We sell upgrade parts for 1/24 scale radio-controlled crawlers through hobby shops, and owners ask for stronger, tighter steering.
We need a complete steering kit: a 12 g metal-gear micro servo with its horn, an axle mount and the linkage to both wheels.

1. Volume is 5,000 kits a year. Target price is €26 ex works, with tooling spread over three years.
2. The servo weighs 12 g with its lead; the whole kit weighs at most 23 g.
3. At 6 V the servo gives 0.22 N·m at stall and 750°/s unloaded.
4. The linkage holds a steady push of 0.55 kg and moves at least 8 mm each way. Owners can trade travel for force.
5. It runs from the receiver at 4.8 to 6 V and draws at most 1.1 A. Commands are 1 to 2 ms pulses, from 3 V up. The plug is a three-way JR type at 2.54 mm, on at least 100 mm of lead.
6. Shops must be able to swap the servo for others they stock: fixing holes 29 mm apart for M1.4 screws, and a 15-tooth, 3.9 mm output with an M2 thread. It may be 37 mm long over its fixings, 13.5 mm wide and 32 mm high with the horn.
7. The axle has a flat seat and two eyes, 12.2 mm apart and 3 mm thick, for lengthwise M1.4 screws 2.1 mm below the seat. Two suspension links attach by M1.4 screws to outward faces 13.4 mm apart, 9.5 mm behind the eyes' middle, 3.1 or 5.8 mm above the seat.
8. Each steering knuckle has one M1.4 hole; these are 66 mm apart. Wheels straight, the axle housing comes to 1 mm behind the line between them over its middle 20 mm. Linkage joints must tilt 12° each way.
9. A worn joint must not let the linkage drop off.
10. Owners fit the kit with one 1.3 mm hex key and reuse the vehicle's screws at axle, suspension links and knuckles.
11. Use is dry, at 0 to 40 °C.

## Design

## Horn radius and gear ratio

The steady push is 0.55 × 9.81 = 5.4 N. With ±45° of horn swing, 8 mm of travel needs a radius of at least 8 / sin 45° = 11.3 mm. I take 13 mm, which gives 9.2 mm of travel and asks for 5.4 × 13 = 70 N·mm. Holes at 10.3 and 7.6 mm let owners trade travel for force. The inner one sets the worst linkage load, stalled at full lock: 220 / (7.6 × cos 45°) = 41 N with the drag link level, which I design for. Its slope can add to that at one lock, so stall there is to be tested.

A bought flat-sided motor, 8 × 10 mm, turns at 28,000 rpm and stalls at 1.7 mN·m and 0.95 A on 6 V. With 60% gear efficiency assumed, torque needs a ratio of at least 0.22 / (0.0017 × 0.6) = 216. Speed allows at most 28,000 × 6 / 750 = 224. Meshes of 7:31, 8:31, 9:30 and 8:31 give 222.

## Choices of layout

| Question | Taken | Also weighed | Why it loses |
|---|---|---|---|
| Reduction | four spur stages | three stages | about 6:1 each: a 42-tooth wheel on 7 teeth is some 13 mm across at module 0.3; a 13.5 mm case with 0.8 mm walls has 11.9 mm inside |
| Case | moulded, glass-filled nylon | milled aluminium | twice the density adds about 3 g to a 12 g servo |
| Output bearings | bronze bushes | ball bearing | dearer, and the bush pressure is modest |
| Linkage | drag link to a lug on the tie rod | drag link to one knuckle | needs a second hole in that knuckle |

## Four stages on three axes

Motor, gear pin and output shaft stand in line, 5.70 and 5.85 mm apart. The first and third clusters run on a 0.98 mm pin. The second runs free on the output shaft's 1.58 mm stem, which saves an axis. Module 0.3 throughout lets one hob cut all eight gears and the output spline, which serves the price.

Tooth force rises from 1.7 / 1.05 = 1.6 N at the motor to 220 / 4.65 = 47 N at the output, and materials follow it: brass for the first wheel, alloy steel for the next two, case-hardened steel for the cluster pinions and output wheel. I estimate 1,700 MPa on the last flanks at stall, still to be tested.

Each cluster wheel grips the flanks of its pinion's turned-down teeth. A round press fit would squeeze the pinion's thin ring and its running bore.

## Output shaft, bushes and stops

The shaft runs in a flanged bush in the gear tower and a plain one in the deck below the gears. At stall on the inner hole, at full lock, the link alone puts 41 × 17.7 / 8.5 = 85 N on the upper bush, and the gear force brings it to about 100 N. Over 4 mm diameter and 1.15 mm of journal that is 22 MPa. The lower one carries about 52 N, or 52 / (1.6 × 1.1) = 30 MPa. The same 52 N bends the stem at its shoulder, 4.6 mm away: 52 × 4.6 / 0.387 = 620 MPa, or some 1,000 MPa at its 0.2 mm fillet. That relies on the case-hardened steel and is to be tested; fatigue must be worked out and may call for a thicker stem. End thrust goes from horn or shaft collar into the upper bush, past the gears.

A spring pin in the output wheel meets two stops in the top cover at ±90°. Stall presses it with 220 / 3.05 = 72 N. The pin overlaps the stops by 0.9 mm, so the plastic sees at least 72 / (0.9 × 1) = 80 MPa.

## Mount and linkage

The servo lies on its side on the mount's tray, shaft forward, with its ears screwed to two posts. Lugs below straddle the axle's eyes; two cheeks behind take the suspension links.

Each link eye holds a drilled 3.5 mm ball that tilts about 15° before its flange meets the eye. An O-ring keeps the ball in. The ball's 4.2 mm flange is wider than the 3.55 mm eye and faces the screw head, so the link stays captive if the ring fails.

The tie rod bows forward. Its back edge in the middle is 0.6 mm behind the knuckle line; a straight bar of the same 5 mm width would be 2.5 mm behind and hit the housing.

## Pieces and how they are made

| Piece | Material | Process |
|---|---|---|
| Top cover, middle shell, bottom cover | PA6-GF30 | injection moulded, one cavity each, 0.5° draft on the walls |
| Motor pinion | 11SMnPb30 | turned, hobbed |
| First wheel | brass C360 | turned, hobbed, broached |
| Second and third wheel | 42CrMo4 | turned, hobbed, broached |
| Three cluster pinions | 16MnCr5 | turned, hobbed right through, case-hardened |
| Output wheel, output shaft | 16MnCr5 | turned, hobbed, case-hardened, ground; shaft nickel-plated |
| Two bushes | phosphor bronze | turned, knurled |
| Horn, mount, drag link, tie rod | 6061-T6 | milled, anodised; horn socket broached |
| Four pivot balls | brass C360 | turned, nickel-plated |
| Board; label | FR4; PET | etched and reflowed; die-cut |

At 5,000 a year three small moulds should pay, subject to quotes. The aluminium pieces stay milled, and the inside corners of their outlines take a radius of at least 1.6 mm for the cutter. Motor, potentiometer, pins, screws, O-rings and plug are bought.

## Position sensing, board and lead

A hollow potentiometer with 210° of track sits under the deck and is turned by two flats on the stem. Its rotor floats, so it carries no side load. The board at the lower seam has an H-bridge rated 3 A against the 0.95 A stall. The command goes to a comparator, because a plain logic input on a 6 V supply may miss a 3 V pulse.

The lead is pinched by 0.2 mm in a notch of the bottom cover. Five inner wires have slack loops, so the board can lie beside the open case while motor and potentiometer go in.

## Built upside down

The top cover lies on its back with bush and gear pin pressed in. The output gear goes in first, then the third, second and first clusters, each onto a standing axle. The middle shell closes the gears. Motor, potentiometer, board and bottom cover follow, and four 17 mm screws from below hold the stack. For service the same screws open it, once the label that spans both joints is peeled off; the horn comes off with one M2 screw.

## Check against the brief

The model below still lacks the tie rod's new bow (4 and 8), wider-set axle lugs (7), a thicker tray at the mount's posts and tougher stops. These hold up its release. The gentler reversal (5) is firmware and must be ready before kits are sold.

1. Price: not costed; it must be worked out against €26, tooling included. One hob, bushes, bought motor and sensor, and single-cavity moulds serve it.
2. Mass: met by estimate for the kit, 20 g against 23 g, which counts the servo at 12 g. That is only the target; add up its pieces, then weigh the first samples.
3. Torque and speed: 0.0017 × 222 × 0.6 = 0.226 N·m and 28,000 × 6 / 222 = 757°/s. Both margins are thin, before H-bridge loss and, for speed, gear drag; to be tested, and the motor may have to be stronger.
4. Travel: missed as drawn, because the tie rod meets the housing before 6 mm (see 8). The horn itself swings far enough. With a spline groove midway between two 24° steps from the arm, four steps would set it 6° off upright, away from the lug, and a 23 mm drag link would fall short of the 5.7 + 18 = 23.7 mm to span. Trimming that out would leave 13 × (sin 39° − sin 3°) = 7.5 mm toward the lug. So the socket is broached 6° round and the link is 23.7 mm long. The horn gives 9.2 mm at the outer hole, or about 8.9 mm one way once the link slopes; this takes the link as level with the wheels straight, so it is to be measured on an axle. Steady push: 70 N·mm is about a third of stall; motor heating is to be tested.
5. Supply: met at stall, 0.96 A with the electronics. A plain reversal at full speed would draw nearly twice that for a moment, so the firmware first shorts the motor through the H-bridge, which takes nothing from the receiver, until it runs below a tenth of full speed. The reversal then draws at most 0.95 × 1.1 + 0.01 = 1.06 A at 20 °C. At 0 °C the winding takes about 8% more, which makes 1.14 A and misses the 1.1 A, so the firmware must brake to a lower speed. This costs a little response and is to be tested. Lead and JR plug: met, about 120 mm and 2.54 mm pitch. Signal and running at 4.8 V: to be tested with the firmware, which is still to be written.
6. Interchange: fixing holes, tooth count, diameter and thread are met, but the gear hob leaves steeper flanks than a usual serration hob, so the fit of other servos in this horn is to be tested. The mount takes only bodies up to about 12 mm wide and 14.5 mm deep behind the ears; shops must name the servos they stock, and the tray may have to be deeper and the holes in the posts higher. Size: met at 32.8 mm over the ears, 11.9 mm wide with label and 29 mm high.
7. Axle and suspension faces: met on nominal sizes, except that the lugs leave 3.0 mm for a 3 mm eye and must be set wider; gauge a real axle before cutting.
8. Knuckles: met, with 66 mm centres. Housing: met with the wheels straight, at 0.6 mm behind the line, but not at full lock. There the rod shifts about 9 mm sideways, and its back edge stands 0.6 + 1.9 × 8 / 22 = 1.3 mm behind the line where the housing comes to 1 mm, before counting the swing of the knuckle arms. The tie rod needs a deeper and longer bow, to be worked out with that swing and tested on an axle; it may cost the horn some room. Tilt: the flange allows about 15°, but the O-ring is squeezed from about 3° on, by 0.3 mm at 12°, so this is to be tested.
9. Captive links: met by the flanges, provided that each is fitted toward its screw head.
10. Tools: met. Horn, ear and link screws all take the 1.3 mm key. Reused screws: not shown; measure whether they reach past 5 mm of ball at the knuckles and 5.2 mm at the axle.
11. Dry use: met without seals; 0 to 40 °C is to be tested. Grit and water can get in.

Weak spots still open:
- The moulds must be corrected until gear centres hold 0.03 mm; the fastest mesh has an estimated contact ratio of only 1.09 at its worst.
- The third wheel is unhardened; nitride it if stall marks its flanks.
- Forcing the horn by hand can dent the stops; they need a metal facing or more overlap.
- Free play is estimated at 1.5°, or 0.34 mm at the outer hole; compare it with the steering owners have.
- The small gear bores are drilled to size and must be sorted with a pin gauge.
- The mount's posts rise from a 1 mm tray. With half of the 41 N on each, the root sees about 20.5 × 5.9 / 0.53 = 230 MPa before notch and twist, near the 275 MPa yield, so it must be thicker; that corner also needs a stall test on the inner horn hole.

design.py (build123d, millimetres) builds the pieces and their assembly, and ends with product, the parts list, where each made piece names the folder of its shop programs. Its other words: bodies: what moves as one, the first standing still; joins: how the copies of a body hold; joints: a tree, each at 0 in the pose drawn; loose: taken away before the rest moves; stops: copies that meet at the end of a range; couples: gears, screws, belts and cables; cables: drawn only; order: each copy with the way it comes from, and how far; show: about six seconds of the product at work; beside: lies by the product; part_of: the larger machine; yearly: how many are made in a year; spec: the ratings, loads, sizes and flows of such a product; drives: what moves each axis; tools: tool points with their payload. Part 1 of 2:

FILE: design.py
"""Steering kit for a 1/24 crawler: 12 g metal-gear micro servo, 15T horn, mount, drag link and tie rod."""

import math

from build123d import *


# Case; heights count from the servo's base
CASE_L, CASE_W, CORNER_R = 23.2, 11.8, 0.6  # at the lower seam, where it is widest
WALL, RIB_T, DRAFT = 0.8, 1, 0.5
Z_SEAM, Z_DECK, Z_SHOULDER, Z_TOWER = 3.7, 14.2, 19.6, 22.6
Z_UNDER_DECK = Z_DECK - WALL
CASE_BLEND = 0.3
EAR_SPAN, EAR_W, EAR_T, EAR_PITCH, EAR_HOLE = 32.8, 10, 1.6, 29, 1.7
TOWER_R, LOBE_R, LOBE_X = 5.7, 3.3, 0.7
TOWER_WALL = 0.75
BOSS_D, BOSS_H = 3.4, 0.25
NOTCH_X, NOTCH_Y, NOTCH_H = 8.6, 2.9, 1
SCREW_X, SCREW_Y, POST_R, POST_L = 10.05, 4.35, 1.15, 2
SCREW_L, SCREW_HOLE, PILOT_D, PILOT_DEPTH = 17, 1.3, 0.95, 4.4
LIP_H, LIP_PLAY, SEAT_PLAY = 0.6, 0.05, 0.15
LABEL_W, LABEL_H, LABEL_T, LABEL_Z, LABEL_R = 20.2, 16.8, 0.1, 1.5, 0.5
WIRE_D = 0.9
THIN_WIRE_D, LEAD_PINCH = 0.5, 0.2

# Gear train: 7:31, 8:31, 9:30 and 8:31 give 222:1
# The moulds are corrected until the axles' centres hold 0.03. With the running play a mesh then opens
# by 0.06 at most and keeps a contact ratio of 1.09 or more; it stays over 1 up to 0.1.
MODULE, HOB_TIP_R = 0.3, 0.06
PRESSURE_ANGLE, FAST_LASH, SLOW_LASH = 20, 0.04, 0.02
MOTOR_PINION = dict(teeth=7, shift=0.4, outside=2.91, backlash=0)
FIRST_WHEEL = dict(teeth=31, shift=-0.4, outside=9.66, backlash=FAST_LASH)
FIRST_PINION = THIRD_PINION = dict(teeth=8, shift=0.45, outside=3.24, backlash=0, seat=2.5, pilot=2)
SECOND_WHEEL = dict(teeth=31, shift=-0.45, outside=9.63, backlash=FAST_LASH)
SECOND_PINION = dict(teeth=9, shift=0.5, outside=3.57, backlash=0, seat=2.8, pilot=2.3)
THIRD_WHEEL = dict(teeth=30, shift=-0.5, outside=9.3, backlash=SLOW_LASH)
OUTPUT_WHEEL = dict(SECOND_WHEEL, backlash=SLOW_LASH)
CENTRES = MODULE * (FIRST_PINION["teeth"] + SECOND_WHEEL["teeth"]) / 2
X_OUT = -5.7
X_PIN = X_OUT + CENTRES
X_MOTOR = X_PIN + MODULE * (MOTOR_PINION["teeth"] + FIRST_WHEEL["teeth"]) / 2
THIN_WHEEL, THICK_WHEEL, OUTPUT_T = 0.8, 1.15, 2
WHEEL_GAP, END_PLAY, RUN_PLAY, CASE_GAP = 0.35, 0.05, 0.02, 0.2  # end play takes up 0.2 of the gap between two wheels at most
PRESS, PIN_PRESS = 0.03, 0.01  # in plastic: bushes and motor, gear pin
FLANK_PRESS, OUTPUT_PRESS = 0.02, 0.015  # across the teeth of a seat, on the output shaft
LEAD_IN, SMALL_LEAD_IN = 0.3, 0.15
Z_FIRST = Z_DECK + CASE_GAP
Z_SECOND = Z_FIRST + THIN_WHEEL + WHEEL_GAP
Z_THIRD = Z_SECOND + THIN_WHEEL + WHEEL_GAP
Z_OUTPUT = Z_THIRD + THICK_WHEEL + WHEEL_GAP
Z_STOPS = Z_OUTPUT + OUTPUT_T + CASE_GAP
PIN_BORE, STEM_BORE, OUTPUT_SEAT = 1, 1.6, 3
PIN_D, PIN_L, Z_PIN = PIN_BORE - RUN_PLAY, 10, 12.1
MOTOR_PINION_L = 1.4
FIRST_PINION_L = Z_THIRD - END_PLAY - Z_FIRST
SECOND_PINION_L = Z_OUTPUT - END_PLAY - Z_SECOND
THIRD_PINION_L = Z_STOPS - END_PLAY - Z_THIRD

# Output shaft; lengths count from the underside of its wheel
# It runs in two bronze bushes. End thrust goes from collar or horn into the upper one, past the gears.
BUSH_D, BUSH_BORE, BUSH_L, BUSH_FLANGE_D, BUSH_FLANGE_T = 5, 4, 1.2, 5.6, 0.35
DECK_BUSH_D, BUSH_EDGE = 3.5, 0.1
Z_BUSH = Z_TOWER - BUSH_L
STEM_D, STEM_L, STEM_FILLET, STEM_POINT = STEM_BORE - RUN_PLAY, 8.3, 0.2, 0.4
SLOT_W, FLATS_PLAY, FLATS_L = 1, 0.01, 2  # long flats keep end thrust off the potentiometer
FLATS_AF = SLOT_W - FLATS_PLAY
COLLAR_D, COLLAR_TOP = 4.8, Z_BUSH - END_PLAY - Z_OUTPUT
JOURNAL_D, JOURNAL_TOP = BUSH_BORE - RUN_PLAY, 4.6
NECK_D, NECK_TOP, SHAFT_TOP = 3.3, 6.6, 9.15
SPLINE = dict(teeth=15, shift=-0.7, outside=3.9, backlash=0, pilot=3.45, phase=12)  # 15T micro servo spline; the gear hob leaves steeper flanks than a serration hob
M2_DRILL, M2_DRILLED, M2_TAPPED = 1.6, 6, 5.2
STOP_R, STOP_D, STOP_L, STOP_PROUD, STOP_HOLE = 3.05, 1.05, 3, 1.1, 1
TRAVEL = 90  # each way, to the stops; steering uses half of it

# Motor, sensor and board
MOTOR_D, MOTOR_AF, MOTOR_L, NOSE_D, NOSE_L, MOTOR_SHAFT = 10, 8, 11.4, 3.6, 0.6, 1
MOTOR_KNURL_D = 1.05  # the pinion is bored to the plain shaft; only the crests of the knurl cut into it
MOTOR_TAG_X, MOTOR_TAG_Y, MOTOR_TAG_L = -2.9, 1.4, 0.9
Z_POT, POT_W, POT_H, POT_NOSE_D, POT_NOSE_L, GLUE_PLAY = 12.5, 8, 3, 2.6, 0.4, 0.05
POT_ROTOR_D, POT_ROTOR_H, POT_ROTOR_Z, POT_FLOAT = 4, 1.7, -2.6, 0.1  # rotor and bore float round the stem and carry no side load
POT_TAG_X, POT_TAG_PITCH, POT_TAG_L = 3.2, 1.6, 1.2
BOARD_X0, BOARD_X1, BOARD_W, BOARD_T = -10.7, 1.3, 10, 0.8
BOARD_RIBS_X, LEDGE = (-7.8, 0.2), 0.5
Z_PARTITION = 7
LEAD_PADS = [(-9.2, k * 1.1) for k in (1, 0, -1)]  # underneath: ground, supply, signal
WIRE_HOLES_Y = 3.95
MOTOR_PADS = [(-4.5, side * WIRE_HOLES_Y) for side in (1, -1)]
POT_PADS = [(-3.2 + k * 1.3, -WIRE_HOLES_Y) for k in range(3)]  # logic rail, wiper, ground
MOTOR_LOOP_X, POT_LOOP, LOOP_R, LOOP_PITCH = -6.1, (-7, -1), 1.6, 0.7  # the slack of the wires lies round these places

# Horn
HUB_D, HUB_H, HUB_FOOT = 6, 6, 0.5
Z_HORN = Z_TOWER + BUSH_FLANGE_T + END_PLAY
ARM_T, ARM_DROP, ARM_ROOT_W, ARM_TIP_R = 2.1, 0.4, 5, 1.9
HORN_HOLES = (7.6, 10.3, 13)
BRIGHT_EDGE = 0.35
SOCKET_DEPTH, SOCKET_PLAY, SOCKET_MOUTH = Z_OUTPUT + SHAFT_TOP - Z_HORN, 0.005, 4.3  # a push fit on the flanks
UNDERCUT_D, UNDERCUT_W = 4.1, 0.5  # the broach runs out into this groove
HORN_SOCKET = dict(SPLINE, phase=18)  # 6 degrees round, so that the arm can stand square to the case at mid-travel
HORN_SCREW_HOLE, COUNTERSINK_D = 2.2, 4.5  # takes ISO 10642 M2
M14, M14_PITCH, M14_DRILL, M14_CLEAR, CAP_HEAD_D = 1.4, 0.3, 1.1, 1.5, 2.6  # DIN 912 M1.4

# Mount; y counts from its front face, z from the underside of the tray
MOUNT_W, TRAY_W, TRAY_D, TRAY_T = 32.8, 26, 14.5, 1
POST_W, POST_D, POST_H, POST_HOLE_Z = 3.8, 3.2, 9.5, 6.9
POST_BEVEL, FOOT_BEVEL = 1, 1.8
FORK_W, FORK_GAP, FORK_D, FORK_H, FORK_R = 13.4, 5.8, 4.4, 8, 2
WEB_D, WEB_H = 1.4, 2
LINK_HOLES_Y, LINK_HOLES_Z = TRAY_D + 2.7, (3.1, 5.8)  # a suspension link is screwed to the outside of each cheek
AXLE_LUG_PITCH, AXLE_LUG_H, AXLE_LUG_R, AXLE_LUG_FLANK = 12.2, 3.5, 1.4, 25
AXLE_LUG_T, AXLE_LUGS_Y = 2.2, (4, 9.2)
MILL_R = 1.6  # inside corners

# Links and their balls
EYE_D, EYE_BORE, LINK_T, LINK_EDGE = 5.6, 3.55, 2.2, 0.2
DRAG_CENTRES, DRAG_W = 23.7, 2.8  # from the upright horn to the tie rod's lug
TIE_CENTRES, TIE_W, TIE_BOW, TIE_KNEE = 66, 5, 1.9, 11
RELIEF_X, RELIEF_Y, RELIEF_SLOPE = 7.4, 3.5, 30
RECESS_X, RECESS_Y, RECESS_SLOPE = 11, 2, 40
RECESS_DEPTH = 0.5
LUG_X, LUG_Y, LUG_W, LUG_L, LUG_R = 18, 0.6, 4.5, 3.2, 2
LUG_H, LUG_HOLE_H = 5, 3
BALL_D, BALL_L, BALL_MID, BALL_NECK = 3.5, 5, 2.3, 2.5
FLANGE_D, FLANGE_T, BALL_COLLAR_D, BALL_COLLAR_T, BALL_EDGE = 4.2, 0.6, 3.3, 0.5, 0.1
RING_CORD, BALL_TILT = 1, 15

# Plug: JR servo type, three sockets at 2.54; x counts from the mating face
PLUG_L, PLUG_W, PLUG_T, PLUG_PITCH, PLUG_KEY_L, PLUG_KEY = 15, 8, 2.8, 2.54, 10, 0.8
WINDOW_X, WINDOW_L, LATCH_L, CAVITY_W = 3.9, 2.3, 4, 1.7
CONTACT_X, CONTACT_BOX, CONTACT_L = 0.8, 5.3, 12.5

# Where the loose units lie: x, y and heading
MOUNT_AT, DRAG_AT, TIE_AT, PLUG_AT = (11.8, -54.8, -19.5), (-23, -38.2, -4), (-17, -70, -13.5), (-51.8, 7.2, -2)
# The red wire of the flat lead: x, y, z, and how far the ribbon stands on edge
LEAD_WAY = [(-16.3, 1.6, 3, 0), (-20, 4.2, 1.5, 0), (-24.5, 5, 0.7, 0), (-29.8, 5.6, 1.4, 10), (-34.8, 4.8, 3.7, 30), (-38.8, 4.2, 4.6, 60), (-43.2, 2.4, 4.5, 80),
            (-46.6, -0.8, 3, 90), (-47.5, -5.8, 2, 90), (-45.8, -12.7, 1.5, 90), (-42.1, -17.7, 1.4, 90), (-37.5, -20.4, 1.4, 90), (-32, -20.5, 1.4, 90),
            (-25.1, -17, 1.4, 90), (-19.6, -12.5, 1.5, 90), (-16.8, -7.7, 2, 90), (-16.7, -3.4, 3.2, 90), (-18.8, 0.3, 4.2, 80), (-22.1, 4.4, 3.8, 50),
            (-26.4, 9.2, 2.3, 15), (-31, 9.8, 1.4, 0)]
SCREWS_AT, SCREWS_PITCH = (-3, 14), 3.6

BASE = (Align.CENTER, Align.CENTER, Align.MIN)
LINK_BACK = Location((0, 0, -LINK_T / 2), (180, 0, 0))
SCREW_SPOTS = [(sx * SCREW_X, sy * SCREW_Y) for sx in (1, -1) for sy in (1, -1)]


def tan(degrees):
    return math.tan(math.radians(degrees))


def polar(radius, degrees):
    return radius * math.cos(math.radians(degrees)), radius * math.sin(math.radians(degrees))


def level(z):
    return Plane.XY.offset(z)


def root_d(gear):
    return MODULE * (gear["teeth"] - 2.5 + 2 * gear["shift"])


def half_tooth(gear, radius):
    """Half the angle that the hob leaves of a tooth at this radius: involute flank, undercut and root fillet."""
    pitch_r, root_r = MODULE * gear["teeth"] / 2, root_d(gear) / 2
    half = MODULE * (math.pi / 4 + gear["shift"] * tan(PRESSURE_ANGLE)) - gear["backlash"] / 2
    corner = half + (pitch_r - root_r) * tan(PRESSURE_ANGLE) + HOB_TIP_R * tan(45 - PRESSURE_ANGLE / 2)
    # the hob's edge, along the pitch line and from the axis: round corner, then straight flank
    edge = [(corner - u, root_r + HOB_TIP_R - v) for v, u in (polar(HOB_TIP_R, a) for a in range(91 - PRESSURE_ANGLE))]
    edge += [(edge[-1][0] - rise * tan(PRESSURE_ANGLE), edge[-1][1] + rise) for rise in (k * MODULE / 100 for k in range(225))]
    passing = [(u, v, math.sqrt(abs(radius**2 - v**2))) for u, v in edge if v < radius + 1e-9]
    return math.degrees(min(u / pitch_r - abs(math.atan(s / v) - s / pitch_r) for u, v, s in passing))


def tooth_angles(gear):
    """The first tooth lies on +x, unless the gear has a phase."""
    return [gear.get("phase", 0) + 360 * k / gear["teeth"] for k in range(gear["teeth"])]


def teeth(gear, z=0):
    tip, root, step = gear["outside"] / 2, root_d(gear) / 2, 360 / gear["teeth"]
    flank = [(r, half_tooth(gear, r)) for r in (root + (tip - root) * (k / 8) ** 2 for k in range(9))]
    at_root, at_tip = flank[0][1], flank[-1][1]
    with BuildSketch(level(z)) as section:
        with BuildLine():
            for middle in tooth_angles(gear):
                for side in (-1, 1):
                    Spline(*[polar(r, middle + side * angle) for r, angle in flank])
                CenterArc((0, 0), tip, middle - at_tip, 2 * at_tip)
                CenterArc((0, 0), root, middle + at_root, step - 2 * at_root)
        make_face()
    return section.sketch


def socket_corners(gear, across, play):
    """The broach for a gear's teeth, turned down to that diameter. They bear on their flanks; tips and roots stand clear."""
    inner, outer = gear["pilot"] / 2 + 0.03, across / 2 + 0.05
    flank = [(r, half_tooth(gear, r) + math.degrees(play / 2 / r)) for r in (inner + (outer - inner) * k / 5 for k in range(6))]
    groove = [*[(r, -angle) for r, angle in flank], *reversed(flank)]
    return [polar(r, middle + angle) for middle in tooth_angles(gear) for r, angle in groove]


def rounded(corners, plane=Plane.XY):
    """A polygon whose corners are (x, y) or (x, y, radius)."""
    area = sum(a[0] * b[1] - b[0] * a[1] for a, b in zip(corners, [*corners[1:], corners[0]]))
    with BuildSketch(plane) as outline:
        Polygon(*[c[:2] for c in corners[::1 if area > 0 else -1]], align=None)
        for x, y, radius in (c for c in corners if len(c) == 3):
            fillet(outline.vertices().sort_by_distance((x, y, 0))[0], radius)
    return outline.sketch


def oblong(x0, x1, y0, y1, z):
    return rounded([(x0, y0), (x1, y0), (x1, y1), (x0, y1)], level(z))


def hanging(outline, depth, draft):
    """A level sketch extruded downward, narrowing by the draft."""
    with BuildPart() as prism:
        extrude(outline, depth, taper=draft)
        mirror(about=level(outline.center().Z), mode=Mode.REPLACE)
    return prism.part


def mirrored(half):
    """The right half of an outline, followed by its left half."""
    return [*half, *[(-x, *rest) for x, *rest in reversed(half)]]


# ---------------------------------------------------------------- case


def case_size(z, inset=0):
    less = 2 * (abs(z - Z_SEAM) * tan(DRAFT) + inset)
    return CASE_L - less, CASE_W - less


def case_outline(z, inset=0):
    with BuildSketch(level(z)) as outline:
        RectangleRounded(*case_size(z, inset), CORNER_R)
    return outline.sketch


def room_outline(z):
    """The inside of the top cover, with a screw post in each corner."""
    x, y = (v / 2 for v in case_size(z, WALL))
    post_x, post_y = SCREW_X - POST_R, SCREW_Y - POST_R
    half = [(post_x, -y), (post_x, -post_y, POST_R), (x, -post_y), (x, post_y), (post_x, post_y, POST_R), (post_x, y)]
    return rounded(mirrored(half), level(z))


def tower_outline(z, inset=0):
    with BuildSketch(level(z)) as outline:
        with Locations((X_OUT, 0)):
            Circle(TOWER_R - inset)
        with Locations(((X_OUT + LOBE_X) / 2, 0)):
            SlotCenterToCenter(LOBE_X - X_OUT, 2 * (LOBE_R - inset))
        fillet(outline.vertices().filter_by(lambda v: abs(v.Y) > 1 and v.X < LOBE_X - 0.1), CASE_BLEND + inset)
    return outline.sketch


def tower(z0, z1, inset=0):
    with BuildPart() as prism:
        extrude(tower_outline(z0, inset), z1 - z0)
        draft(prism.faces().filter_by(Plane.XY, reverse=True), level(z0), DRAFT)
    return prism.part


def make_top_cover():
    z_ceiling, z_root = Z_TOWER - WALL, Z_SHOULDER - WALL
    with BuildPart() as cover:
        extrude(case_outline(Z_DECK), Z_SHOULDER - Z_DECK, taper=DRAFT)
        fillet(cover.edges().group_by(Axis.Z)[-1], CASE_BLEND)
        with BuildSketch(level(Z_DECK)):
            RectangleRounded(EAR_SPAN, EAR_W, CORNER_R)
        extrude(amount=EAR_T, taper=2 * DRAFT)
        ear_tops = cover.edges().filter_by_position(Axis.Z, Z_DECK + EAR_T - 0.01, Z_DECK + EAR_T + 0.01)
        fillet(ear_tops.filter_by(Axis.Y).filter_by_position(Axis.X, -CASE_L / 2, CASE_L / 2), 2 * CASE_BLEND)
        add(tower(z_root, Z_TOWER))
        fillet(cover.edges().group_by(Axis.Z)[-1], CASE_BLEND)
        with Locations((X_PIN, 0, Z_TOWER)):
            Cone(BOSS_D / 2, BOSS_D / 2 - BOSS_H, BOSS_H, align=BASE)
        with Locations((-EAR_PITCH / 2, 0, Z_DECK), (EAR_PITCH / 2, 0, Z_DECK)):
            Cylinder(EAR_HOLE / 2, EAR_T, align=BASE, mode=Mode.SUBTRACT)

        # gear room
        extrude(room_outline(Z_DECK), z_root - Z_DECK, dir=(0, 0, 1), taper=DRAFT, mode=Mode.SUBTRACT)
        add(tower(z_root, z_ceiling, TOWER_WALL), mode=Mode.SUBTRACT)

        # bush boss; its lower half ring ends in the two stops
        boss_r = STOP_R + STOP_D / 2 + 0.25
        with Locations((X_OUT, 0, Z_BUSH)):
            Cylinder(boss_r, z_ceiling - Z_BUSH, align=BASE)
        with BuildSketch(level(Z_STOPS)):
            with Locations((X_OUT, 0)):
                Circle(boss_r)
            split(bisect_by=Plane.YZ.offset(X_OUT + STOP_D / 5))
            with Locations((X_OUT, 0)):  # the stops cup the pin
                SlotCenterToCenter(2 * STOP_R, STOP_D, rotation=90, mode=Mode.SUBTRACT)
            with Locations((X_PIN - CENTRES / 4, 0)):
                Rectangle(CENTRES / 2, 1.5 * WALL)
            with Locations((X_PIN, 0)):
                Circle(PIN_D / 2 + WALL)
        extrude(amount=z_ceiling - Z_STOPS)
        with BuildSketch(Plane.XZ), Locations((X_OUT, 0)):
            seat, way = BUSH_D / 2, BUSH_D / 2 + 0.08
            Polygon((0, Z_STOPS), (way, Z_STOPS), (way, Z_BUSH - 0.2), (seat, Z_BUSH), (seat, Z_TOWER - SMALL_LEAD_IN), (way, Z_TOWER), (0, Z_TOWER), align=None)
        revolve(axis=Axis((X_OUT, 0, 0), (0, 0, 1)), mode=Mode.SUBTRACT)
        with Locations(Location((X_PIN, 0, Z_STOPS), (180, 0, 0))):
            CounterSinkHole((PIN_D - PIN_PRESS) / 2, PIN_D / 2 + SMALL_LEAD_IN, Z_PIN + PIN_L - Z_STOPS, 90)
        with Locations(*[Location((x, y, Z_DECK), (180, 0, 0)) for x, y in SCREW_SPOTS]):
            CounterSinkHole(PILOT_D / 2, SCREW_HOLE / 2, PILOT_DEPTH, 60)
    return cover.part


def make_middle_shell():
    wall_x, wall_y = (v / 2 for v in case_size(Z_UNDER_DECK, WALL / 2))
    z_pot, motor_x0, motor_x1 = Z_POT - POT_H, X_MOTOR - MOTOR_AF / 2, X_MOTOR + MOTOR_AF / 2

    def rib(x0, x1, y0, y1, z):
        """A rib that hangs from the deck down to z, with a lead-in at its end."""
        with BuildPart() as blade:
            add(hanging(oblong(x0, x1, y0, y1, Z_UNDER_DECK), Z_UNDER_DECK - z, DRAFT))
            chamfer(blade.edges().group_by(Axis.Z)[0], 0.12)
        return blade.part

    with BuildPart() as shell:
        extrude(case_outline(Z_SEAM), Z_DECK - Z_SEAM, taper=DRAFT)

        with BuildPart(mode=Mode.SUBTRACT) as room:
            extrude(case_outline(Z_SEAM, WALL), Z_UNDER_DECK - Z_SEAM, taper=DRAFT)
            fillet(room.edges().group_by(Axis.Z)[-1], CASE_BLEND)
        for x, y in SCREW_SPOTS[2:]:  # short posts guide two case screws; the motor's can guides the others
            sx, sy = math.copysign(1, x), math.copysign(1, y)
            post = [(x - sx * POST_R, y - sy * POST_R, POST_R), (sx * wall_x, y - sy * POST_R), (sx * wall_x, sy * wall_y), (x - sx * POST_R, sy * wall_y)]
            extrude(rounded(post, level(Z_UNDER_DECK)), POST_L, dir=(0, 0, -1))
        add(rib(motor_x0 - WALL - 0.1, motor_x0, -wall_y, wall_y, Z_PARTITION))
        add(rib(X_OUT + POT_W / 2, motor_x0 - WALL / 2, -POST_R, POST_R, Z_PIN - END_PLAY - WALL))
        with Locations((X_OUT, 0, Z_POT)):  # boss for the deck bush, and seat of the potentiometer
            Cylinder(DECK_BUSH_D / 2 + WALL, Z_UNDER_DECK - Z_POT, align=BASE)
        add(rib(-wall_x, X_OUT - POT_W / 2, -RIB_T / 2, RIB_T / 2, z_pot))
        for side in (1, -1):
            add(rib(motor_x1, wall_x, side * 1.2, side * (1.3 + WALL), Z_PARTITION))
            add(rib(X_OUT - RIB_T / 2, X_OUT + RIB_T / 2, side * POT_W / 2, side * wall_y, z_pot))
            for x in BOARD_RIBS_X:
                add(rib(x - RIB_T / 2, x + RIB_T / 2, side * (BOARD_W / 2 - LEDGE - 0.1), side * wall_y, Z_SEAM + BOARD_T + SEAT_PLAY))

        # lips that centre the top cover, and the thrust faces of two clusters
        swept = FIRST_WHEEL["outside"] / 2 + CASE_GAP
        with BuildSketch(level(Z_DECK)):
            RectangleRounded(*case_size(Z_DECK, WALL + LIP_PLAY), CORNER_R)
            RectangleRounded(*case_size(Z_DECK, 2 * WALL + LIP_PLAY), CORNER_R, mode=Mode.SUBTRACT)
            with Locations(*SCREW_SPOTS):
                Rectangle(2 * POST_R + 0.6, 2 * POST_R + 0.6, mode=Mode.SUBTRACT)
            Rectangle(1.5 * swept, CASE_W, mode=Mode.SUBTRACT)
        extrude(amount=LIP_H, taper=4 * DRAFT)
        with BuildSketch(level(Z_DECK)):
            with Locations((X_OUT, 0)):
                Circle(DECK_BUSH_D / 2 + LEAD_IN + WALL)
                Circle(DECK_BUSH_D / 2 + LEAD_IN, mode=Mode.SUBTRACT)
            with Locations((X_PIN, 0)):
                Circle(swept, mode=Mode.SUBTRACT)
        extrude(amount=Z_SECOND - 2 * END_PLAY - Z_DECK)
        with Locations((X_PIN, 0, Z_DECK)):
            Cylinder(POST_R, Z_FIRST - END_PLAY - Z_DECK, align=BASE)

        with Locations((X_PIN, 0, Z_FIRST - END_PLAY)):
            CounterSinkHole(PIN_D / 2, PIN_D / 2 + SMALL_LEAD_IN, Z_FIRST - Z_PIN + END_PLAY, 90)
        with Locations((X_OUT, 0, Z_DECK)):
            CounterSinkHole(DECK_BUSH_D / 2, DECK_BUSH_D / 2 + SMALL_LEAD_IN, BUSH_L, 90)
        for x, z, d in ((X_OUT, Z_POT, POT_NOSE_D + GLUE_PLAY), (X_MOTOR, Z_UNDER_DECK, NOSE_D - PRESS)):
            with Locations(Location((x, 0, z), (180, 0, 0))):
                CounterSinkHole(d / 2, d / 2 + SMALL_LEAD_IN, Z_DECK - z, 90)
        with Locations(*[(x, y, Z_DECK) for x, y in SCREW_SPOTS]):
            Hole(SCREW_HOLE / 2, WALL + POST_L)
    return shell.part


def corner_blocks(z, grow):
    """The four corners where the screw heads sit, each grown inward."""
    x, y = NOTCH_X - grow, NOTCH_Y - grow
    corner = [(x, y, POST_R + grow), (CASE_L, y), (CASE_L, CASE_W), (x, CASE_W)]
    return [rounded([(sx * x, sy * y, *r) for x, y, *r in corner], level(z)) for sx in (1, -1) for sy in (1, -1)]


def bottom_skin():
    with BuildPart() as skin:
        add(hanging(case_outline(Z_SEAM), Z_SEAM, DRAFT))
        chamfer(skin.edges().group_by(Axis.Z)[0], 0.15)
        for corner in corner_blocks(0, 0):
            extrude(corner, NOTCH_H, taper=2 * DRAFT, mode=Mode.SUBTRACT)
    return skin.part


def make_bottom_cover():
    wall_x, wall_y = (v / 2 for v in case_size(Z_SEAM, WALL))
    with BuildPart() as cover:
        add(bottom_skin())

        with BuildPart(mode=Mode.SUBTRACT) as room:
            add(hanging(case_outline(Z_SEAM, WALL), Z_SEAM - WALL, DRAFT))
            fillet(room.edges().group_by(Axis.Z)[0], CASE_BLEND)
            for corner in corner_blocks(WALL, WALL):
                extrude(corner, NOTCH_H, taper=2 * DRAFT, mode=Mode.SUBTRACT)
        with Locations((X_MOTOR, 0, WALL)):  # this pad shuts the motor in its pocket
            Cone(NOSE_D / 2, NOSE_D / 2 - 0.1, Z_UNDER_DECK - MOTOR_L - NOSE_L - SEAT_PLAY - WALL, align=BASE)
        for side in (1, -1):
            for x in BOARD_RIBS_X:  # ledges under the board
                extrude(oblong(x - RIB_T / 2, x + RIB_T / 2, side * (BOARD_W / 2 - LEDGE), side * (wall_y + WALL / 2), WALL), Z_SEAM - WALL, taper=DRAFT)
        lugs = [(BOARD_X1 + 0.7, side * wall_y, side * 90) for side in (1, -1)]
        for x, y, facing in (*lugs, (wall_x, 0, 0)):  # ribs whose tongues enter the middle shell
            with BuildSketch(Plane((x, y, 0), x_dir=(*polar(1, facing), 0), z_dir=(*polar(1, facing - 90), 0))):
                top = Z_SEAM + LIP_H
                Polygon((-WALL - LIP_PLAY, WALL), (WALL / 2, WALL), (WALL / 2, Z_SEAM), (-LIP_PLAY, Z_SEAM), (-LIP_PLAY, top - 0.2), (-LIP_PLAY - 0.1, top), (-WALL, top), align=None)
            extrude(amount=0.5, both=True)
        with Locations((-wall_x - WALL / 2, 0, Z_SEAM - WIRE_D + LEAD_PINCH)):  # the lead is pinched here
            Box(2 * WALL, 3 * WIRE_D + 0.3, WIRE_D, align=BASE, mode=Mode.SUBTRACT)
        with Locations(*[(x, y, 0) for x, y in SCREW_SPOTS]):
            Cylinder(SCREW_HOLE / 2, Z_SEAM, align=BASE, mode=Mode.SUBTRACT)
    return cover.part


def make_label():
    with BuildPart() as label:
        with BuildSketch():
            RectangleRounded(LABEL_W, LABEL_H, LABEL_R)
        extrude(amount=LABEL_T)
    return label.part


# ---------------------------------------------------------------- gear train


def turn_away(*corners):
    """Takes a ring of this section (radius, z) off the piece that is being built."""
    revolve(rounded(corners, Plane.XZ), axis=Axis.Z, mode=Mode.SUBTRACT)


def tip_chamfer(gear, z, size):
    """The section of a chamfer on the teeth's upper ends at z."""
    tip = gear["outside"] / 2
    return (tip - 2 * size, z + size), (tip + size, z - 2 * size), (tip + size, z + size)


def wheel(gear, thickness, mate):
    """Its broached hole grips the flanks of the pinion's turned-down teeth, so that the pinion's bore isn't squeezed."""
    with BuildPart() as blank:
        extrude(teeth(gear), thickness, dir=(0, 0, 1))
        with Locations((0, 0, thickness)):
            CounterSinkHole(mate["pilot"] / 2, mate["seat"] / 2 + SMALL_LEAD_IN, counter_sink_angle=120)
        extrude(rounded(socket_corners(mate, mate["seat"], -FLANK_PRESS)), thickness, dir=(0, 0, 1), mode=Mode.SUBTRACT)
    return blank.part


def pinion(gear, length, bore, seat_l):
    """The wheel is pressed on the turned-down teeth, up to the full ones. The upper end leads onto the axle and into mesh."""
    seat, tip = gear["seat"] / 2, gear["outside"] / 2
    with BuildPart() as blank:
        extrude(teeth(gear), length, dir=(0, 0, 1))
        turn_away((seat - SMALL_LEAD_IN, 0), (2 * tip, 0), (2 * tip, seat_l), (seat, seat_l), (seat, SMALL_LEAD_IN))
        turn_away(*tip_chamfer(gear, length, SMALL_LEAD_IN))
        with Locations((0, 0, length)):
            CounterSinkHole(bore / 2, bore / 2 + SMALL_LEAD_IN, counter_sink_angle=90)
    return blank.part


def make_motor_pinion():
    """It is pressed on until the ram meets the end of the motor's shaft."""
    with BuildPart() as gear:
        extrude(teeth(MOTOR_PINION), MOTOR_PINION_L, dir=(0, 0, 1))
        turn_away(*tip_chamfer(MOTOR_PINION, MOTOR_PINION_L, LEAD_IN))
        with Locations(Rot(180, 0, 0)):
            CounterSinkHole(MOTOR_SHAFT / 2, MOTOR_SHAFT / 2 + SMALL_LEAD_IN, counter_sink_angle=90)
    return gear.part


def make_first_wheel():
    return wheel(FIRST_WHEEL, THIN_WHEEL, FIRST_PINION)


def make_second_wheel():
    return wheel(SECOND_WHEEL, THIN_WHEEL, SECOND_PINION)


def make_third_wheel():
    return wheel(THIRD_WHEEL, THICK_WHEEL, THIRD_PINION)


def make_first_pinion():
    return pinion(FIRST_PINION, FIRST_PINION_L, PIN_BORE, THIN_WHEEL)


def make_second_pinion():
    return pinion(SECOND_PINION, SECOND_PINION_L, STEM_BORE, THIN_WHEEL)


def make_third_pinion():
    return pinion(THIRD_PINION, THIRD_PINION_L, PIN_BORE, THICK_WHEEL)


def make_output_shaft():
    stem, seat, collar, journal, neck = (d / 2 for d in (STEM_D, OUTPUT_SEAT + OUTPUT_PRESS, COLLAR_D, JOURNAL_D, NECK_D))
    profile = [(0, -STEM_L), (stem - STEM_POINT, -STEM_L), (stem, STEM_POINT - STEM_L), (stem, 0, STEM_FILLET), (seat - SMALL_LEAD_IN, 0), (seat, SMALL_LEAD_IN),
               (seat, OUTPUT_T), (collar, OUTPUT_T), (collar, COLLAR_TOP), (journal, COLLAR_TOP), (journal, JOURNAL_TOP - SMALL_LEAD_IN),
               (journal - SMALL_LEAD_IN, JOURNAL_TOP), (neck, JOURNAL_TOP), (neck, NECK_TOP), (0, NECK_TOP)]
    with BuildPart() as shaft:
        revolve(rounded(profile, Plane.XZ), axis=Axis.Z)
        extrude(teeth(SPLINE, NECK_TOP), SHAFT_TOP - NECK_TOP, dir=(0, 0, 1))
        turn_away(*tip_chamfer(SPLINE, SHAFT_TOP, LEAD_IN))
        with BuildSketch(level(-STEM_L)), GridLocations(0, FLATS_AF + 1, 1, 2):
            Rectangle(STEM_D, 1)
        extrude(amount=FLATS_L, mode=Mode.SUBTRACT)
        with Locations((0, 0, SHAFT_TOP)):
            Hole(1, M2_TAPPED)
            Hole(M2_DRILL / 2, M2_DRILLED)
    return shaft.part


def make_output_wheel():
    """It is pressed on with its stop pin in line with the flats of the shaft."""
    with BuildPart() as gear:
        extrude(teeth(OUTPUT_WHEEL), OUTPUT_T, dir=(0, 0, 1))
        with Locations((0, 0, OUTPUT_T)):
            CounterSinkHole(OUTPUT_SEAT / 2, OUTPUT_SEAT / 2 + LEAD_IN, counter_sink_angle=90)
        with Locations((STOP_R, 0, OUTPUT_T)):
            Hole(STOP_HOLE / 2, OUTPUT_T)
    return gear.part


def make_output_bush():
    """The seat is knurled; the flange lies on the tower, under the horn."""
    with BuildPart() as bush:
        Cylinder((BUSH_D + PRESS) / 2, BUSH_L, align=BASE)
        chamfer(bush.edges().group_by(Axis.Z)[0], SMALL_LEAD_IN)
        with Locations((0, 0, BUSH_L)):
            Cylinder(BUSH_FLANGE_D / 2, BUSH_FLANGE_T, align=BASE)
        with Locations(Rot(180, 0, 0)):
            CounterSinkHole(BUSH_BORE / 2, BUSH_BORE / 2 + BUSH_EDGE, counter_sink_angle=90)
    return bush.part


def make_deck_bush():
    """The seat is knurled."""
    with BuildPart() as bush:
        Cylinder((DECK_BUSH_D + PRESS) / 2, BUSH_L, align=BASE)
        chamfer(bush.edges().group_by(Axis.Z)[0], SMALL_LEAD_IN)
        with Locations((0, 0, BUSH_L)):
            CounterSinkHole(STEM_BORE / 2, STEM_BORE / 2 + BUSH_EDGE, counter_sink_angle=90)
    return bush.part


def make_board():
    post_x, post_y = -SCREW_X + POST_R, SCREW_Y - POST_R
    half = [(BOARD_X1, BOARD_W / 2), (post_x, BOARD_W / 2), (post_x, post_y, POST_R), (BOARD_X0, post_y)]
    with BuildPart() as board:
        extrude(rounded([*half, *[(x, -y, *r) for x, y, *r in reversed(half)]]), BOARD_T, dir=(0, 0, 1))
    return board.part


# ---------------------------------------------------------------- aluminium parts


def hub_outline(z=0):
    with BuildSketch(level(z)) as outline:
        Circle(HUB_D / 2)
    return outline.sketch


def horn_outline(z=0):
    reach, root = HORN_HOLES[-1], ARM_ROOT_W / 2
    flank = 90 - math.degrees(math.asin((root - ARM_TIP_R) / reach))
    (x0, y0), (x1, y1) = polar(root, flank), polar(ARM_TIP_R, flank)
    with BuildSketch(level(z)) as outline:
        Polygon((x0, -y0), (reach + x1, -y1), (reach + x1, y1), (x0, y0), align=None)
        Circle(HUB_D / 2)
        with Locations((reach, 0)):
            Circle(ARM_TIP_R)
        fillet(outline.vertices().filter_by_position(Axis.X, 1, HUB_D / 2), MILL_R)
    return outline.sketch


def make_horn():
    with BuildPart() as horn:
        extrude(horn_outline(HUB_H - ARM_DROP - ARM_T), ARM_T)
        chamfer(horn.edges().group_by(Axis.Z)[-1], BRIGHT_EDGE)
        with BuildPart() as hub:
            extrude(hub_outline(), HUB_H)
            chamfer(hub.edges().group_by(Axis.Z)[-1], BRIGHT_EDGE)
            chamfer(hub.edges().group_by(Axis.Z)[0], HUB_FOOT)
        with Locations((0, 0, HUB_H)):
            CounterSinkHole(HORN_SCREW_HOLE / 2, COUNTERSINK_D / 2, counter_sink_angle=90)
        with Locations(*[(x, 0, HUB_H - ARM_DROP) for x in HORN_HOLES]):
            CounterSinkHole(M14 / 2, M14 / 2 + 0.15, ARM_T, 90)

        # spline socket
        with Locations(Rot(180, 0, 0)):
            CounterSinkHole(SPLINE["pilot"] / 2, SOCKET_MOUTH / 2, SOCKET_DEPTH, 90)
        with Locations((0, 0, SOCKET_DEPTH - UNDERCUT_W)):
            Cylinder(UNDERCUT_D / 2, UNDERCUT_W, align=BASE, mode=Mode.SUBTRACT)
        extrude(rounded(socket_corners(HORN_SOCKET, SPLINE["outside"], SOCKET_PLAY)), SOCKET_DEPTH - UNDERCUT_W / 2, dir=(0, 0, 1), mode=Mode.SUBTRACT)
    return horn.part


def mount_plan():
    back, side = TRAY_D + FORK_D, TRAY_W / 2
    return mirrored([(MOUNT_W / 2, 0), (MOUNT_W / 2, POST_D), (side, POST_D, MILL_R), (side, TRAY_D, 1), (FORK_W / 2, TRAY_D, MILL_R),
                     (FORK_W / 2, back), (FORK_GAP / 2, back), (FORK_GAP / 2, TRAY_D + WEB_D, MILL_R)])


def mount_front():
    """Tray and posts as seen from the front: x and z."""
    outer, inner, shoulder = MOUNT_W / 2, MOUNT_W / 2 - POST_W, POST_H - POST_BEVEL
    return mirrored([(outer - FOOT_BEVEL, 0), (outer, FOOT_BEVEL), (outer, shoulder), (outer - POST_BEVEL, POST_H),
                     (inner + POST_BEVEL, POST_H), (inner, shoulder), (inner, TRAY_T)])


def axle_lug(x):
    """Corners of one lug under the tray, with the roots that the cutter leaves: x and z."""
    apex = AXLE_LUG_H - AXLE_LUG_R + AXLE_LUG_R / math.sin(math.radians(AXLE_LUG_FLANK))
    half = apex * tan(AXLE_LUG_FLANK)
    return [(x - half, 0, MILL_R), (x, -apex, AXLE_LUG_R), (x + half, 0, MILL_R)]


def make_mount():
    with BuildPart() as mount:
        extrude(rounded(mount_front(), Plane.XZ), POST_D, dir=(0, 1, 0))
        with BuildPart():
            extrude(rounded(mount_plan()), FORK_H, dir=(0, 0, 1))
            split(bisect_by=Plane.XZ.offset(-POST_D), keep=Keep.BOTTOM)
            with Locations((0, TRAY_D / 2, TRAY_T)):  # bed of the servo
                Box(MOUNT_W, TRAY_D, FORK_H, align=BASE, mode=Mode.SUBTRACT)
            with Locations((0, TRAY_D, WEB_H)):
                Box(FORK_GAP, 2 * FORK_D, FORK_H, align=BASE, mode=Mode.SUBTRACT)
            with BuildSketch(level(TRAY_T)), GridLocations(FORK_W + 4, 0, 2, 1), Locations((0, TRAY_D)):
                Rectangle(4, 2 * FORK_D)
            extrude(amount=FORK_H, mode=Mode.SUBTRACT)
        fillet(mount.edges().filter_by(Axis.X).filter_by_position(Axis.Z, FORK_H - 0.01, FORK_H + 0.01), FORK_R)
        chamfer(mount.edges().group_by(Axis.Y)[0].filter_by(lambda e: e.center().Z > FOOT_BEVEL or abs(e.center().Z - TRAY_T) < 0.01), BRIGHT_EDGE)
        for x in (-AXLE_LUG_PITCH / 2, AXLE_LUG_PITCH / 2):
            for y in AXLE_LUGS_Y:
                pad = [(x - 5, TRAY_T / 2), (x - 5, 0), *axle_lug(x), (x + 5, 0), (x + 5, TRAY_T / 2)]
                extrude(rounded(pad, Plane.XZ.offset(-y)), AXLE_LUG_T, dir=(0, 1, 0))
        with Locations(Plane.XZ), GridLocations(EAR_PITCH, 0, 2, 1), Locations((0, POST_HOLE_Z)):
            CounterSinkHole(M14 / 2, M14 / 2 + 0.15, POST_D, 90)
        with Locations(Plane.XZ), GridLocations(AXLE_LUG_PITCH, 0, 2, 1), Locations((0, AXLE_LUG_R - AXLE_LUG_H)):
            Hole(M14_CLEAR / 2, AXLE_LUGS_Y[1] - 1)
            Hole(M14 / 2, TRAY_D)
        with Locations(Plane.YZ), Locations(*[(LINK_HOLES_Y, z) for z in LINK_HOLES_Z]):
            Hole(M14 / 2)
    return mount.part


def drag_outline(z=0):
    with BuildSketch(level(z)) as outline:
        Rectangle(DRAG_CENTRES, DRAG_W)
        with GridLocations(DRAG_CENTRES, 0, 2, 1):
            Circle(EYE_D / 2)
        fillet(outline.vertices().filter_by_position(Axis.X, -DRAG_CENTRES / 2, DRAG_CENTRES / 2).filter_by(lambda v: abs(v.Y) > 1), MILL_R)
    return outline.sketch


def make_drag_link():
    with BuildPart() as link:
        extrude(drag_outline(-LINK_T / 2), LINK_T)
        chamfer(link.edges().group_by(Axis.Z)[0] + link.edges().group_by(Axis.Z)[-1], LINK_EDGE)
        with Locations(LINK_BACK), GridLocations(DRAG_CENTRES, 0, 2, 1):  # the balls are led in from the back
            CounterSinkHole(EYE_BORE / 2, EYE_BORE / 2 + LEAD_IN, counter_sink_angle=90)
    return link.part


def tie_outline(z=0):
    end, half = TIE_CENTRES / 2, TIE_W / 2
    crest = RELIEF_X + (TIE_BOW + half - RELIEF_Y) / tan(RELIEF_SLOPE)
    bar = mirrored([(TIE_KNEE, TIE_BOW - half, 10), (end, -half), (end, half), (TIE_KNEE, TIE_BOW + half, 10), (crest, TIE_BOW + half, MILL_R), (RELIEF_X, RELIEF_Y, MILL_R)])
    with BuildSketch(level(z)) as outline:
        add(rounded(bar))
        with GridLocations(TIE_CENTRES, 0, 2, 1):
            Circle(EYE_D / 2)
        fillet(outline.vertices().filter_by(lambda v: end - EYE_D / 2 < abs(v.X) < end and abs(v.Y) > 1), MILL_R)
    return outline.sketch


def recess_corners():
    """Room for the swinging horn, open at the front edge."""
    beyond = TIE_BOW + TIE_W
    return mirrored([(RECESS_X, RECESS_Y, MILL_R), (RECESS_X + (beyond - RECESS_Y) / tan(RECESS_SLOPE), beyond)])


def make_tie_rod():
    with BuildPart() as rod:
        extrude(tie_outline(-LINK_T / 2), LINK_T, dir=(0, 0, 1))
        chamfer(rod.edges().group_by(Axis.Z)[0], LINK_EDGE)
        extrude(rounded(recess_corners(), level(LINK_T / 2)), RECESS_DEPTH, dir=(0, 0, -1), mode=Mode.SUBTRACT)
        with Locations((LUG_X, LUG_Y, LINK_T / 2)):
            Box(LUG_W, LUG_L, LUG_H, align=BASE)
        fillet(rod.edges().filter_by(Axis.Y).group_by(Axis.Z)[-1], LUG_R)
        with Locations(Plane.XZ), Locations((LUG_X, LINK_T / 2 + LUG_HOLE_H)):
            Hole(M14 / 2)
        with Locations(LINK_BACK), GridLocations(TIE_CENTRES, 0, 2, 1):  # the balls are led in from the back
            CounterSinkHole(EYE_BORE / 2, EYE_BORE / 2 + LEAD_IN, counter_sink_angle=90)
    return rod.part


def make_pivot_ball():
    with BuildPart() as ball:
        with Locations((0, 0, -BALL_MID)):
            Cylinder(FLANGE_D / 2, FLANGE_T, align=BASE)
            Cylinder(BALL_NECK / 2, BALL_L, align=BASE)
        with Locations((0, 0, BALL_L - BALL_MID - BALL_COLLAR_T)):
            Cylinder(BALL_COLLAR_D / 2, BALL_COLLAR_T, align=BASE)
        chamfer(ball.edges().group_by(Axis.Z)[0] + ball.edges().group_by(Axis.Z)[-1], BALL_EDGE)
        Sphere(BALL_D / 2)
        Hole(M14_CLEAR / 2)
    return ball.part


# ---------------------------------------------------------------- bought parts


def make_motor_can():
    with BuildPart() as can:
        with BuildSketch():
            Circle(MOTOR_D / 2)
            Rectangle(MOTOR_AF, MOTOR_D, mode=Mode.INTERSECT)
        extrude(amount=-MOTOR_L)
        chamfer(can.edges().group_by(Axis.Z)[-1], 0.3)
        with Locations((0, 0, -MOTOR_L - NOSE_L)):
            Cylinder(NOSE_D / 2, MOTOR_L + 2 * NOSE_L, align=BASE)
        with Locations(*[(MOTOR_TAG_X, y, -MOTOR_L - MOTOR_TAG_L) for y in (MOTOR_TAG_Y, -MOTOR_TAG_Y)]):
            Box(0.2, 1, MOTOR_TAG_L, align=BASE)
        with Locations((0, 0, NOSE_L)):
            Hole(MOTOR_SHAFT / 2 + 0.02, MOTOR_L + NOSE_L + 0.25)
        with Locations((0, 0, -MOTOR_L + 2)):
            Cylinder(3.2, MOTOR_L - 3, align=BASE, mode=Mode.SUBTRACT)
    return can.part


def make_motor_rotor():
    with BuildPart() as rotor:
        with Locations((0, 0, -MOTOR_L - 0.2)):
            Cylinder(MOTOR_SHAFT / 2, MOTOR_L + 0.2 + Z_DECK + MOTOR_PINION_L - Z_UNDER_DECK, align=BASE)
        with Locations((0, 0, Z_DECK - Z_UNDER_DECK)):
            Cylinder(MOTOR_KNURL_D / 2, MOTOR_PINION_L, align=BASE)
        chamfer(rotor.edges().group_by(Axis.Z)[-1], SMALL_LEAD_IN)
        with Locations((0, 0, -MOTOR_L + 2.05)):
            Cylinder(3, MOTOR_L - 3.1, align=BASE)
    return rotor.part


def make_pot_body():
    with BuildPart() as body:
        with BuildSketch():
            RectangleRounded(POT_W, POT_W, 2)
        extrude(amount=-POT_H)
        Cylinder(POT_NOSE_D / 2, POT_NOSE_L, align=BASE)
        with Locations(*[(POT_TAG_X, k * POT_TAG_PITCH, -POT_H - POT_TAG_L) for k in (-1, 0, 1)]):
            Box(0.2, 0.8, POT_TAG_L, align=BASE)
        with Locations((0, 0, POT_NOSE_L)):
            Hole(STEM_BORE / 2 + POT_FLOAT, POT_H + POT_NOSE_L)
        with Locations((0, 0, POT_ROTOR_Z - POT_FLOAT)):
            Cylinder(POT_ROTOR_D / 2 + POT_FLOAT, POT_ROTOR_H + 2 * POT_FLOAT, align=BASE, mode=Mode.SUBTRACT)
    return body.part


def make_pot_rotor():
    with BuildPart() as rotor:
        with BuildSketch(level(POT_ROTOR_Z)):
            Circle(POT_ROTOR_D / 2)
            Rectangle(STEM_BORE, SLOT_W, mode=Mode.SUBTRACT)
        extrude(amount=POT_ROTOR_H)
        chamfer(rotor.edges().group_by(Axis.Z)[-1].filter_by(GeomType.LINE), LEAD_IN)
    return rotor.part


def dowel(d, length):
    with BuildPart() as pin:
        Cylinder(d / 2, length, align=BASE)
        chamfer(pin.edges().filter_by(GeomType.CIRCLE), SMALL_LEAD_IN)
    return pin.part


def make_gear_pin():
    return dowel(PIN_D, PIN_L)


def make_stop_pin():
    """A coiled spring pin at its free diameter, drawn solid."""
    return dowel(STOP_D, STOP_L)


def make_case_screw():
    with BuildPart() as screw:
        with BuildSketch(Plane.XZ):
            Polygon((0, -SCREW_L), (0.1, -SCREW_L), (0.6, 0.96 - SCREW_L), (0.6, 0), (1.15, 0), (1.15, 0.58), (0.75, 1), (0, 1), align=None)
        revolve(axis=Axis.Z)
        with BuildSketch(level(1)):
            Rectangle(1.3, 0.3)
            Rectangle(0.3, 1.3)
        extrude(amount=-0.6, mode=Mode.SUBTRACT)
    return screw.part


def make_horn_screw():
    with BuildPart() as screw:
        with BuildSketch(Plane.XZ):
            Polygon((0, -6), (0.8, -6), (1, -5.8), (1, -1.24), (2.24, 0), (0, 0), align=None)
        revolve(axis=Axis.Z)
        with BuildSketch():
            RegularPolygon(1.3 / 2, 6, major_radius=False)
        extrude(amount=-0.9, mode=Mode.SUBTRACT)
    return screw.part


def cap_screw(length):
    with BuildPart() as screw:
        Cylinder(CAP_HEAD_D / 2, M14, align=BASE)
        with Locations((0, 0, -length)):
            Cylinder(M14 / 2, length, align=BASE)
        chamfer(screw.edges().group_by(Axis.Z)[0] + screw.edges().group_by(Axis.Z)[-1], 0.15)
        with BuildSketch(level(M14)):
            RegularPolygon(1.3 / 2, 6, major_radius=False)
        extrude(amount=-1, mode=Mode.SUBTRACT)
    return screw.part


def make_link_screw():
    return cap_screw(8)


def make_ear_screw():
    return cap_screw(6)


def make_o_ring():
    with BuildPart() as ring:
        Torus((BALL_NECK + RING_CORD) / 2, RING_CORD / 2)
    return ring.part


def make_plug_housing():
    corner = (Align.MIN, Align.CENTER, Align.CENTER)
    with BuildPart() as housing:
        Box(PLUG_KEY_L, PLUG_W, PLUG_T, align=corner)
        chamfer(housing.edges().filter_by(Axis.X).group_by(Axis.Z)[0], PLUG_KEY * 0.7)
        with Locations((PLUG_KEY_L, 0, 0)):
            Box(PLUG_L - PLUG_KEY_L, PLUG_W, PLUG_T, align=corner)
        with GridLocations(0, PLUG_PITCH, 1, 3):
            Box(CONTACT_X, 0.9, 0.9, align=corner, mode=Mode.SUBTRACT)
            with Locations((CONTACT_X, 0, 0)):
                Box(PLUG_L, CAVITY_W, CAVITY_W, align=corner, mode=Mode.SUBTRACT)
            with Locations((WINDOW_X, 0, PLUG_T / 2)):
                Box(WINDOW_L + LATCH_L, CAVITY_W, PLUG_T, align=corner, mode=Mode.SUBTRACT)
        tip, root, roof = WINDOW_X + WINDOW_L, WINDOW_X + WINDOW_L + LATCH_L, CAVITY_W / 2
        for k in (-1, 0, 1):  # latches behind the contacts
            latch = [(tip, roof - 0.4), (tip + 0.3, roof - 0.4), (tip + 1.5, roof + 0.1), (root, roof + 0.1), (root, PLUG_T / 2), (tip, PLUG_T / 2)]
            extrude(rounded(latch, Plane.XZ.offset(k * PLUG_PITCH)), 0.5, both=True)
    return housing.part


def make_plug_contact():
    corner, size = (Align.MIN, Align.CENTER, Align.CENTER), CAVITY_W - 0.1
    with BuildPart() as contact:
        Box(CONTACT_BOX, size, size, align=corner)
        Box(CONTACT_BOX - 0.5, 0.64, 0.64, align=corner, mode=Mode.SUBTRACT)  # takes a 0.64 header pin
        with Locations((CONTACT_BOX, 0, 0.3 - size / 2)):
            Box(CONTACT_L - CONTACT_BOX, 1.2, 0.6, align=corner)
        with Locations((CONTACT_L - 2, 0, 0)):
            Box(2, 1.3, 1.2, align=corner)
    return contact.part


# ---------------------------------------------------------------- places


def lying(at, z):
    return Location((at[0], at[1], z), (0, 0, at[2]))


def spot(place, *xyz):
    return list((place * Pos(*xyz)).position)


def way(place, *xyz):
    return list((place * Pos(*xyz)).position - place.position)


def turned_round(z):
    """On the output axis, with a gap toward the gear pin."""
    return Location((X_OUT, 0, z), (0, 0, 180))


TIE_LEAN = math.degrees(math.atan2((EYE_D - FLANGE_D) / 2, BALL_MID - BALL_EDGE - LINK_T / 2 + LINK_EDGE))
TIE_HEIGHT = polar(EYE_D / 2, TIE_LEAN)[0] + polar(LINK_T / 2 - LINK_EDGE, TIE_LEAN)[1]
MOUNT_PLACE = lying(MOUNT_AT, AXLE_LUG_H)
DRAG_PLACE = lying(DRAG_AT, BALL_MID)

TIE_PLACE = lying(TIE_AT, TIE_HEIGHT) * Rot(90 - TIE_LEAN, 0, 0)
PLUG_PLACE = lying(PLUG_AT, PLUG_T / 2)
BALL_PLACES = [place * Pos(side * centres / 2, 0, 0) for place, centres in ((DRAG_PLACE, DRAG_CENTRES), (TIE_PLACE, TIE_CENTRES)) for side in (-1, 1)]
RING_Z = BALL_L - BALL_MID - BALL_COLLAR_T - RING_CORD / 2
LABEL_MID = LABEL_Z + LABEL_H / 2


def loose_screw(k, length):
    """It lies on the rim of its head and on its tip."""
    droop = math.degrees(math.atan((CAP_HEAD_D - M14) / 2 / (length - 0.15)))
    return Location((SCREWS_AT[0] + k * SCREWS_PITCH, SCREWS_AT[1], polar(CAP_HEAD_D / 2, droop)[0]), (90 - droop, 0, 0))


if __name__ == "__main__":
    pivot_ball, o_ring, case_screw, contact = make_pivot_ball(), make_o_ring(), make_case_screw(), make_plug_contact()
    link_screw, ear_screw = make_link_screw(), make_ear_screw()
    assembly = Compound(children=[
        Location() * make_middle_shell(),  # Middle shell-1
        Location() * make_top_cover(),  # Top cover-1
        Location() * make_bottom_cover(),  # Bottom cover-1
        *[Location((x, y, NOTCH_H), (180, 0, 0)) * case_screw for x, y in SCREW_SPOTS],  # Case screw
        Location((0, -case_size(LABEL_MID)[1] / 2, LABEL_MID), (90 - DRAFT, 0, 0)) * make_label(),  # Label-1
        Location((X_MOTOR, 0, Z_UNDER_DECK)) * make_motor_can(),  # Motor can-1
        Location((X_MOTOR, 0, Z_UNDER_DECK)) * make_motor_rotor(),  # Motor rotor-1
        Location((X_MOTOR, 0, Z_DECK)) * make_motor_pinion(),  # Motor pinion-1
        Location((X_PIN, 0, Z_PIN)) * make_gear_pin(),  # Gear pin-1
        Location((X_PIN, 0, Z_FIRST)) * make_first_wheel(),  # First wheel-1
        Location((X_PIN, 0, Z_FIRST)) * make_first_pinion(),  # First pinion-1
        turned_round(Z_SECOND) * make_second_wheel(),  # Second wheel-1
        turned_round(Z_SECOND) * make_second_pinion(),  # Second pinion-1
        Location((X_PIN, 0, Z_THIRD)) * make_third_wheel(),  # Third wheel-1
        Location((X_PIN, 0, Z_THIRD)) * make_third_pinion(),  # Third pinion-1
        Location((X_OUT, 0, Z_OUTPUT)) * make_output_shaft(),  # Output shaft-1
        turned_round(Z_OUTPUT) * make_output_wheel(),  # Output wheel-1
        Location((X_OUT - STOP_R, 0, Z_OUTPUT + OUTPUT_T + STOP_PROUD - STOP_L)) * make_stop_pin(),  # Stop pin-1
        Location((X_OUT, 0, Z_BUSH)) * make_output_bush(),  # Output bush-1
        Location((X_OUT, 0, Z_DECK - BUSH_L)) * make_deck_bush(),  # Deck bush-1
        Location((X_OUT, 0, Z_POT)) * make_pot_body(),  # Potentiometer body-1
        Location((X_OUT, 0, Z_POT)) * make_pot_rotor(),  # Potentiometer rotor-1
        Location((0, 0, Z_SEAM)) * make_board(),  # Control board-1
        Location((X_OUT, 0, Z_HORN), (0, 0, 90)) * make_horn(),  # Horn-1
        Location((X_OUT, 0, Z_HORN + HUB_H)) * make_horn_screw(),  # Horn screw-1
        PLUG_PLACE * make_plug_housing(),  # Plug housing-1
        *[PLUG_PLACE * Pos(CONTACT_X, k * PLUG_PITCH, 0) * contact for k in (1, 0, -1)],  # Plug contact
        MOUNT_PLACE * make_mount(),  # Mount-1
        DRAG_PLACE * make_drag_link(),  # Drag link-1
        TIE_PLACE * make_tie_rod(),  # Tie rod-1
        *[place * pivot_ball for place in BALL_PLACES],  # Pivot ball
        *[place * Pos(0, 0, RING_Z) * o_ring for place in BALL_PLACES],  # O-ring
        *[loose_screw(k, 8) * link_screw for k in (0, 1, 2)],  # Link screw
        *[loose_screw(k, 6) * ear_screw for k in (3, 4)],  # Ear screw
    ])

UP, DOWN = [0, 0, 1], [0, 0, -1]
STALL, LASTING = 0.22, 0.075  # N m at 6 V: 1.7 mN m through 222:1 at 60%, and a third of that
MOTOR = f"DC motor 8 x 10 x 12, brushed, 6 V 0.95 A stalled, 28000 rpm, 1.7 mN m, {MOTOR_SHAFT} mm shaft knurled to {MOTOR_KNURL_D}"
POT = "potentiometer 5k, 8 mm, hollow rotor, 210 deg"
BALL_JOINTS = ["drag link horn end", "drag link rod end", "tie rod left end", "tie rod right end"]


def made(name, material, finish):
    return {name: {"folder": name.lower().replace(" ", "_"), "material": material, "finish": finish}}


def thread(male, d, pitch, start, end):
    return {"male": male, "d": d, "pitch": pitch, "from": start, "to": end}


def hinge(name, x, z, **more):
    return {"name": name, "type": "hinge", "on": "frame", "moves": name, "at": [x, 0, z], "axis": UP, **more}


def mesh(follows, drive, follower, driver, between):
    return {"follows": follows, "drive": drive, "ratio": -driver["teeth"] / follower["teeth"], "between": between}


def swivel(degrees):
    return {f"{name}.tilt": degrees for name in BALL_JOINTS}


def put(copies, start=UP, travel=15):
    return {"put": copies if isinstance(copies, list) else [copies], "from": start, "travel": travel}


def group(name, first, *steps):
    return {"group": name, "steps": [{"put": first if isinstance(first, list) else [first]}, *steps]}


def wire(d, colour, points):
    return {"d": d, "finish": f"{colour} plastic", "through": [["frame", list(at), list(heading)] for at, heading in points]}
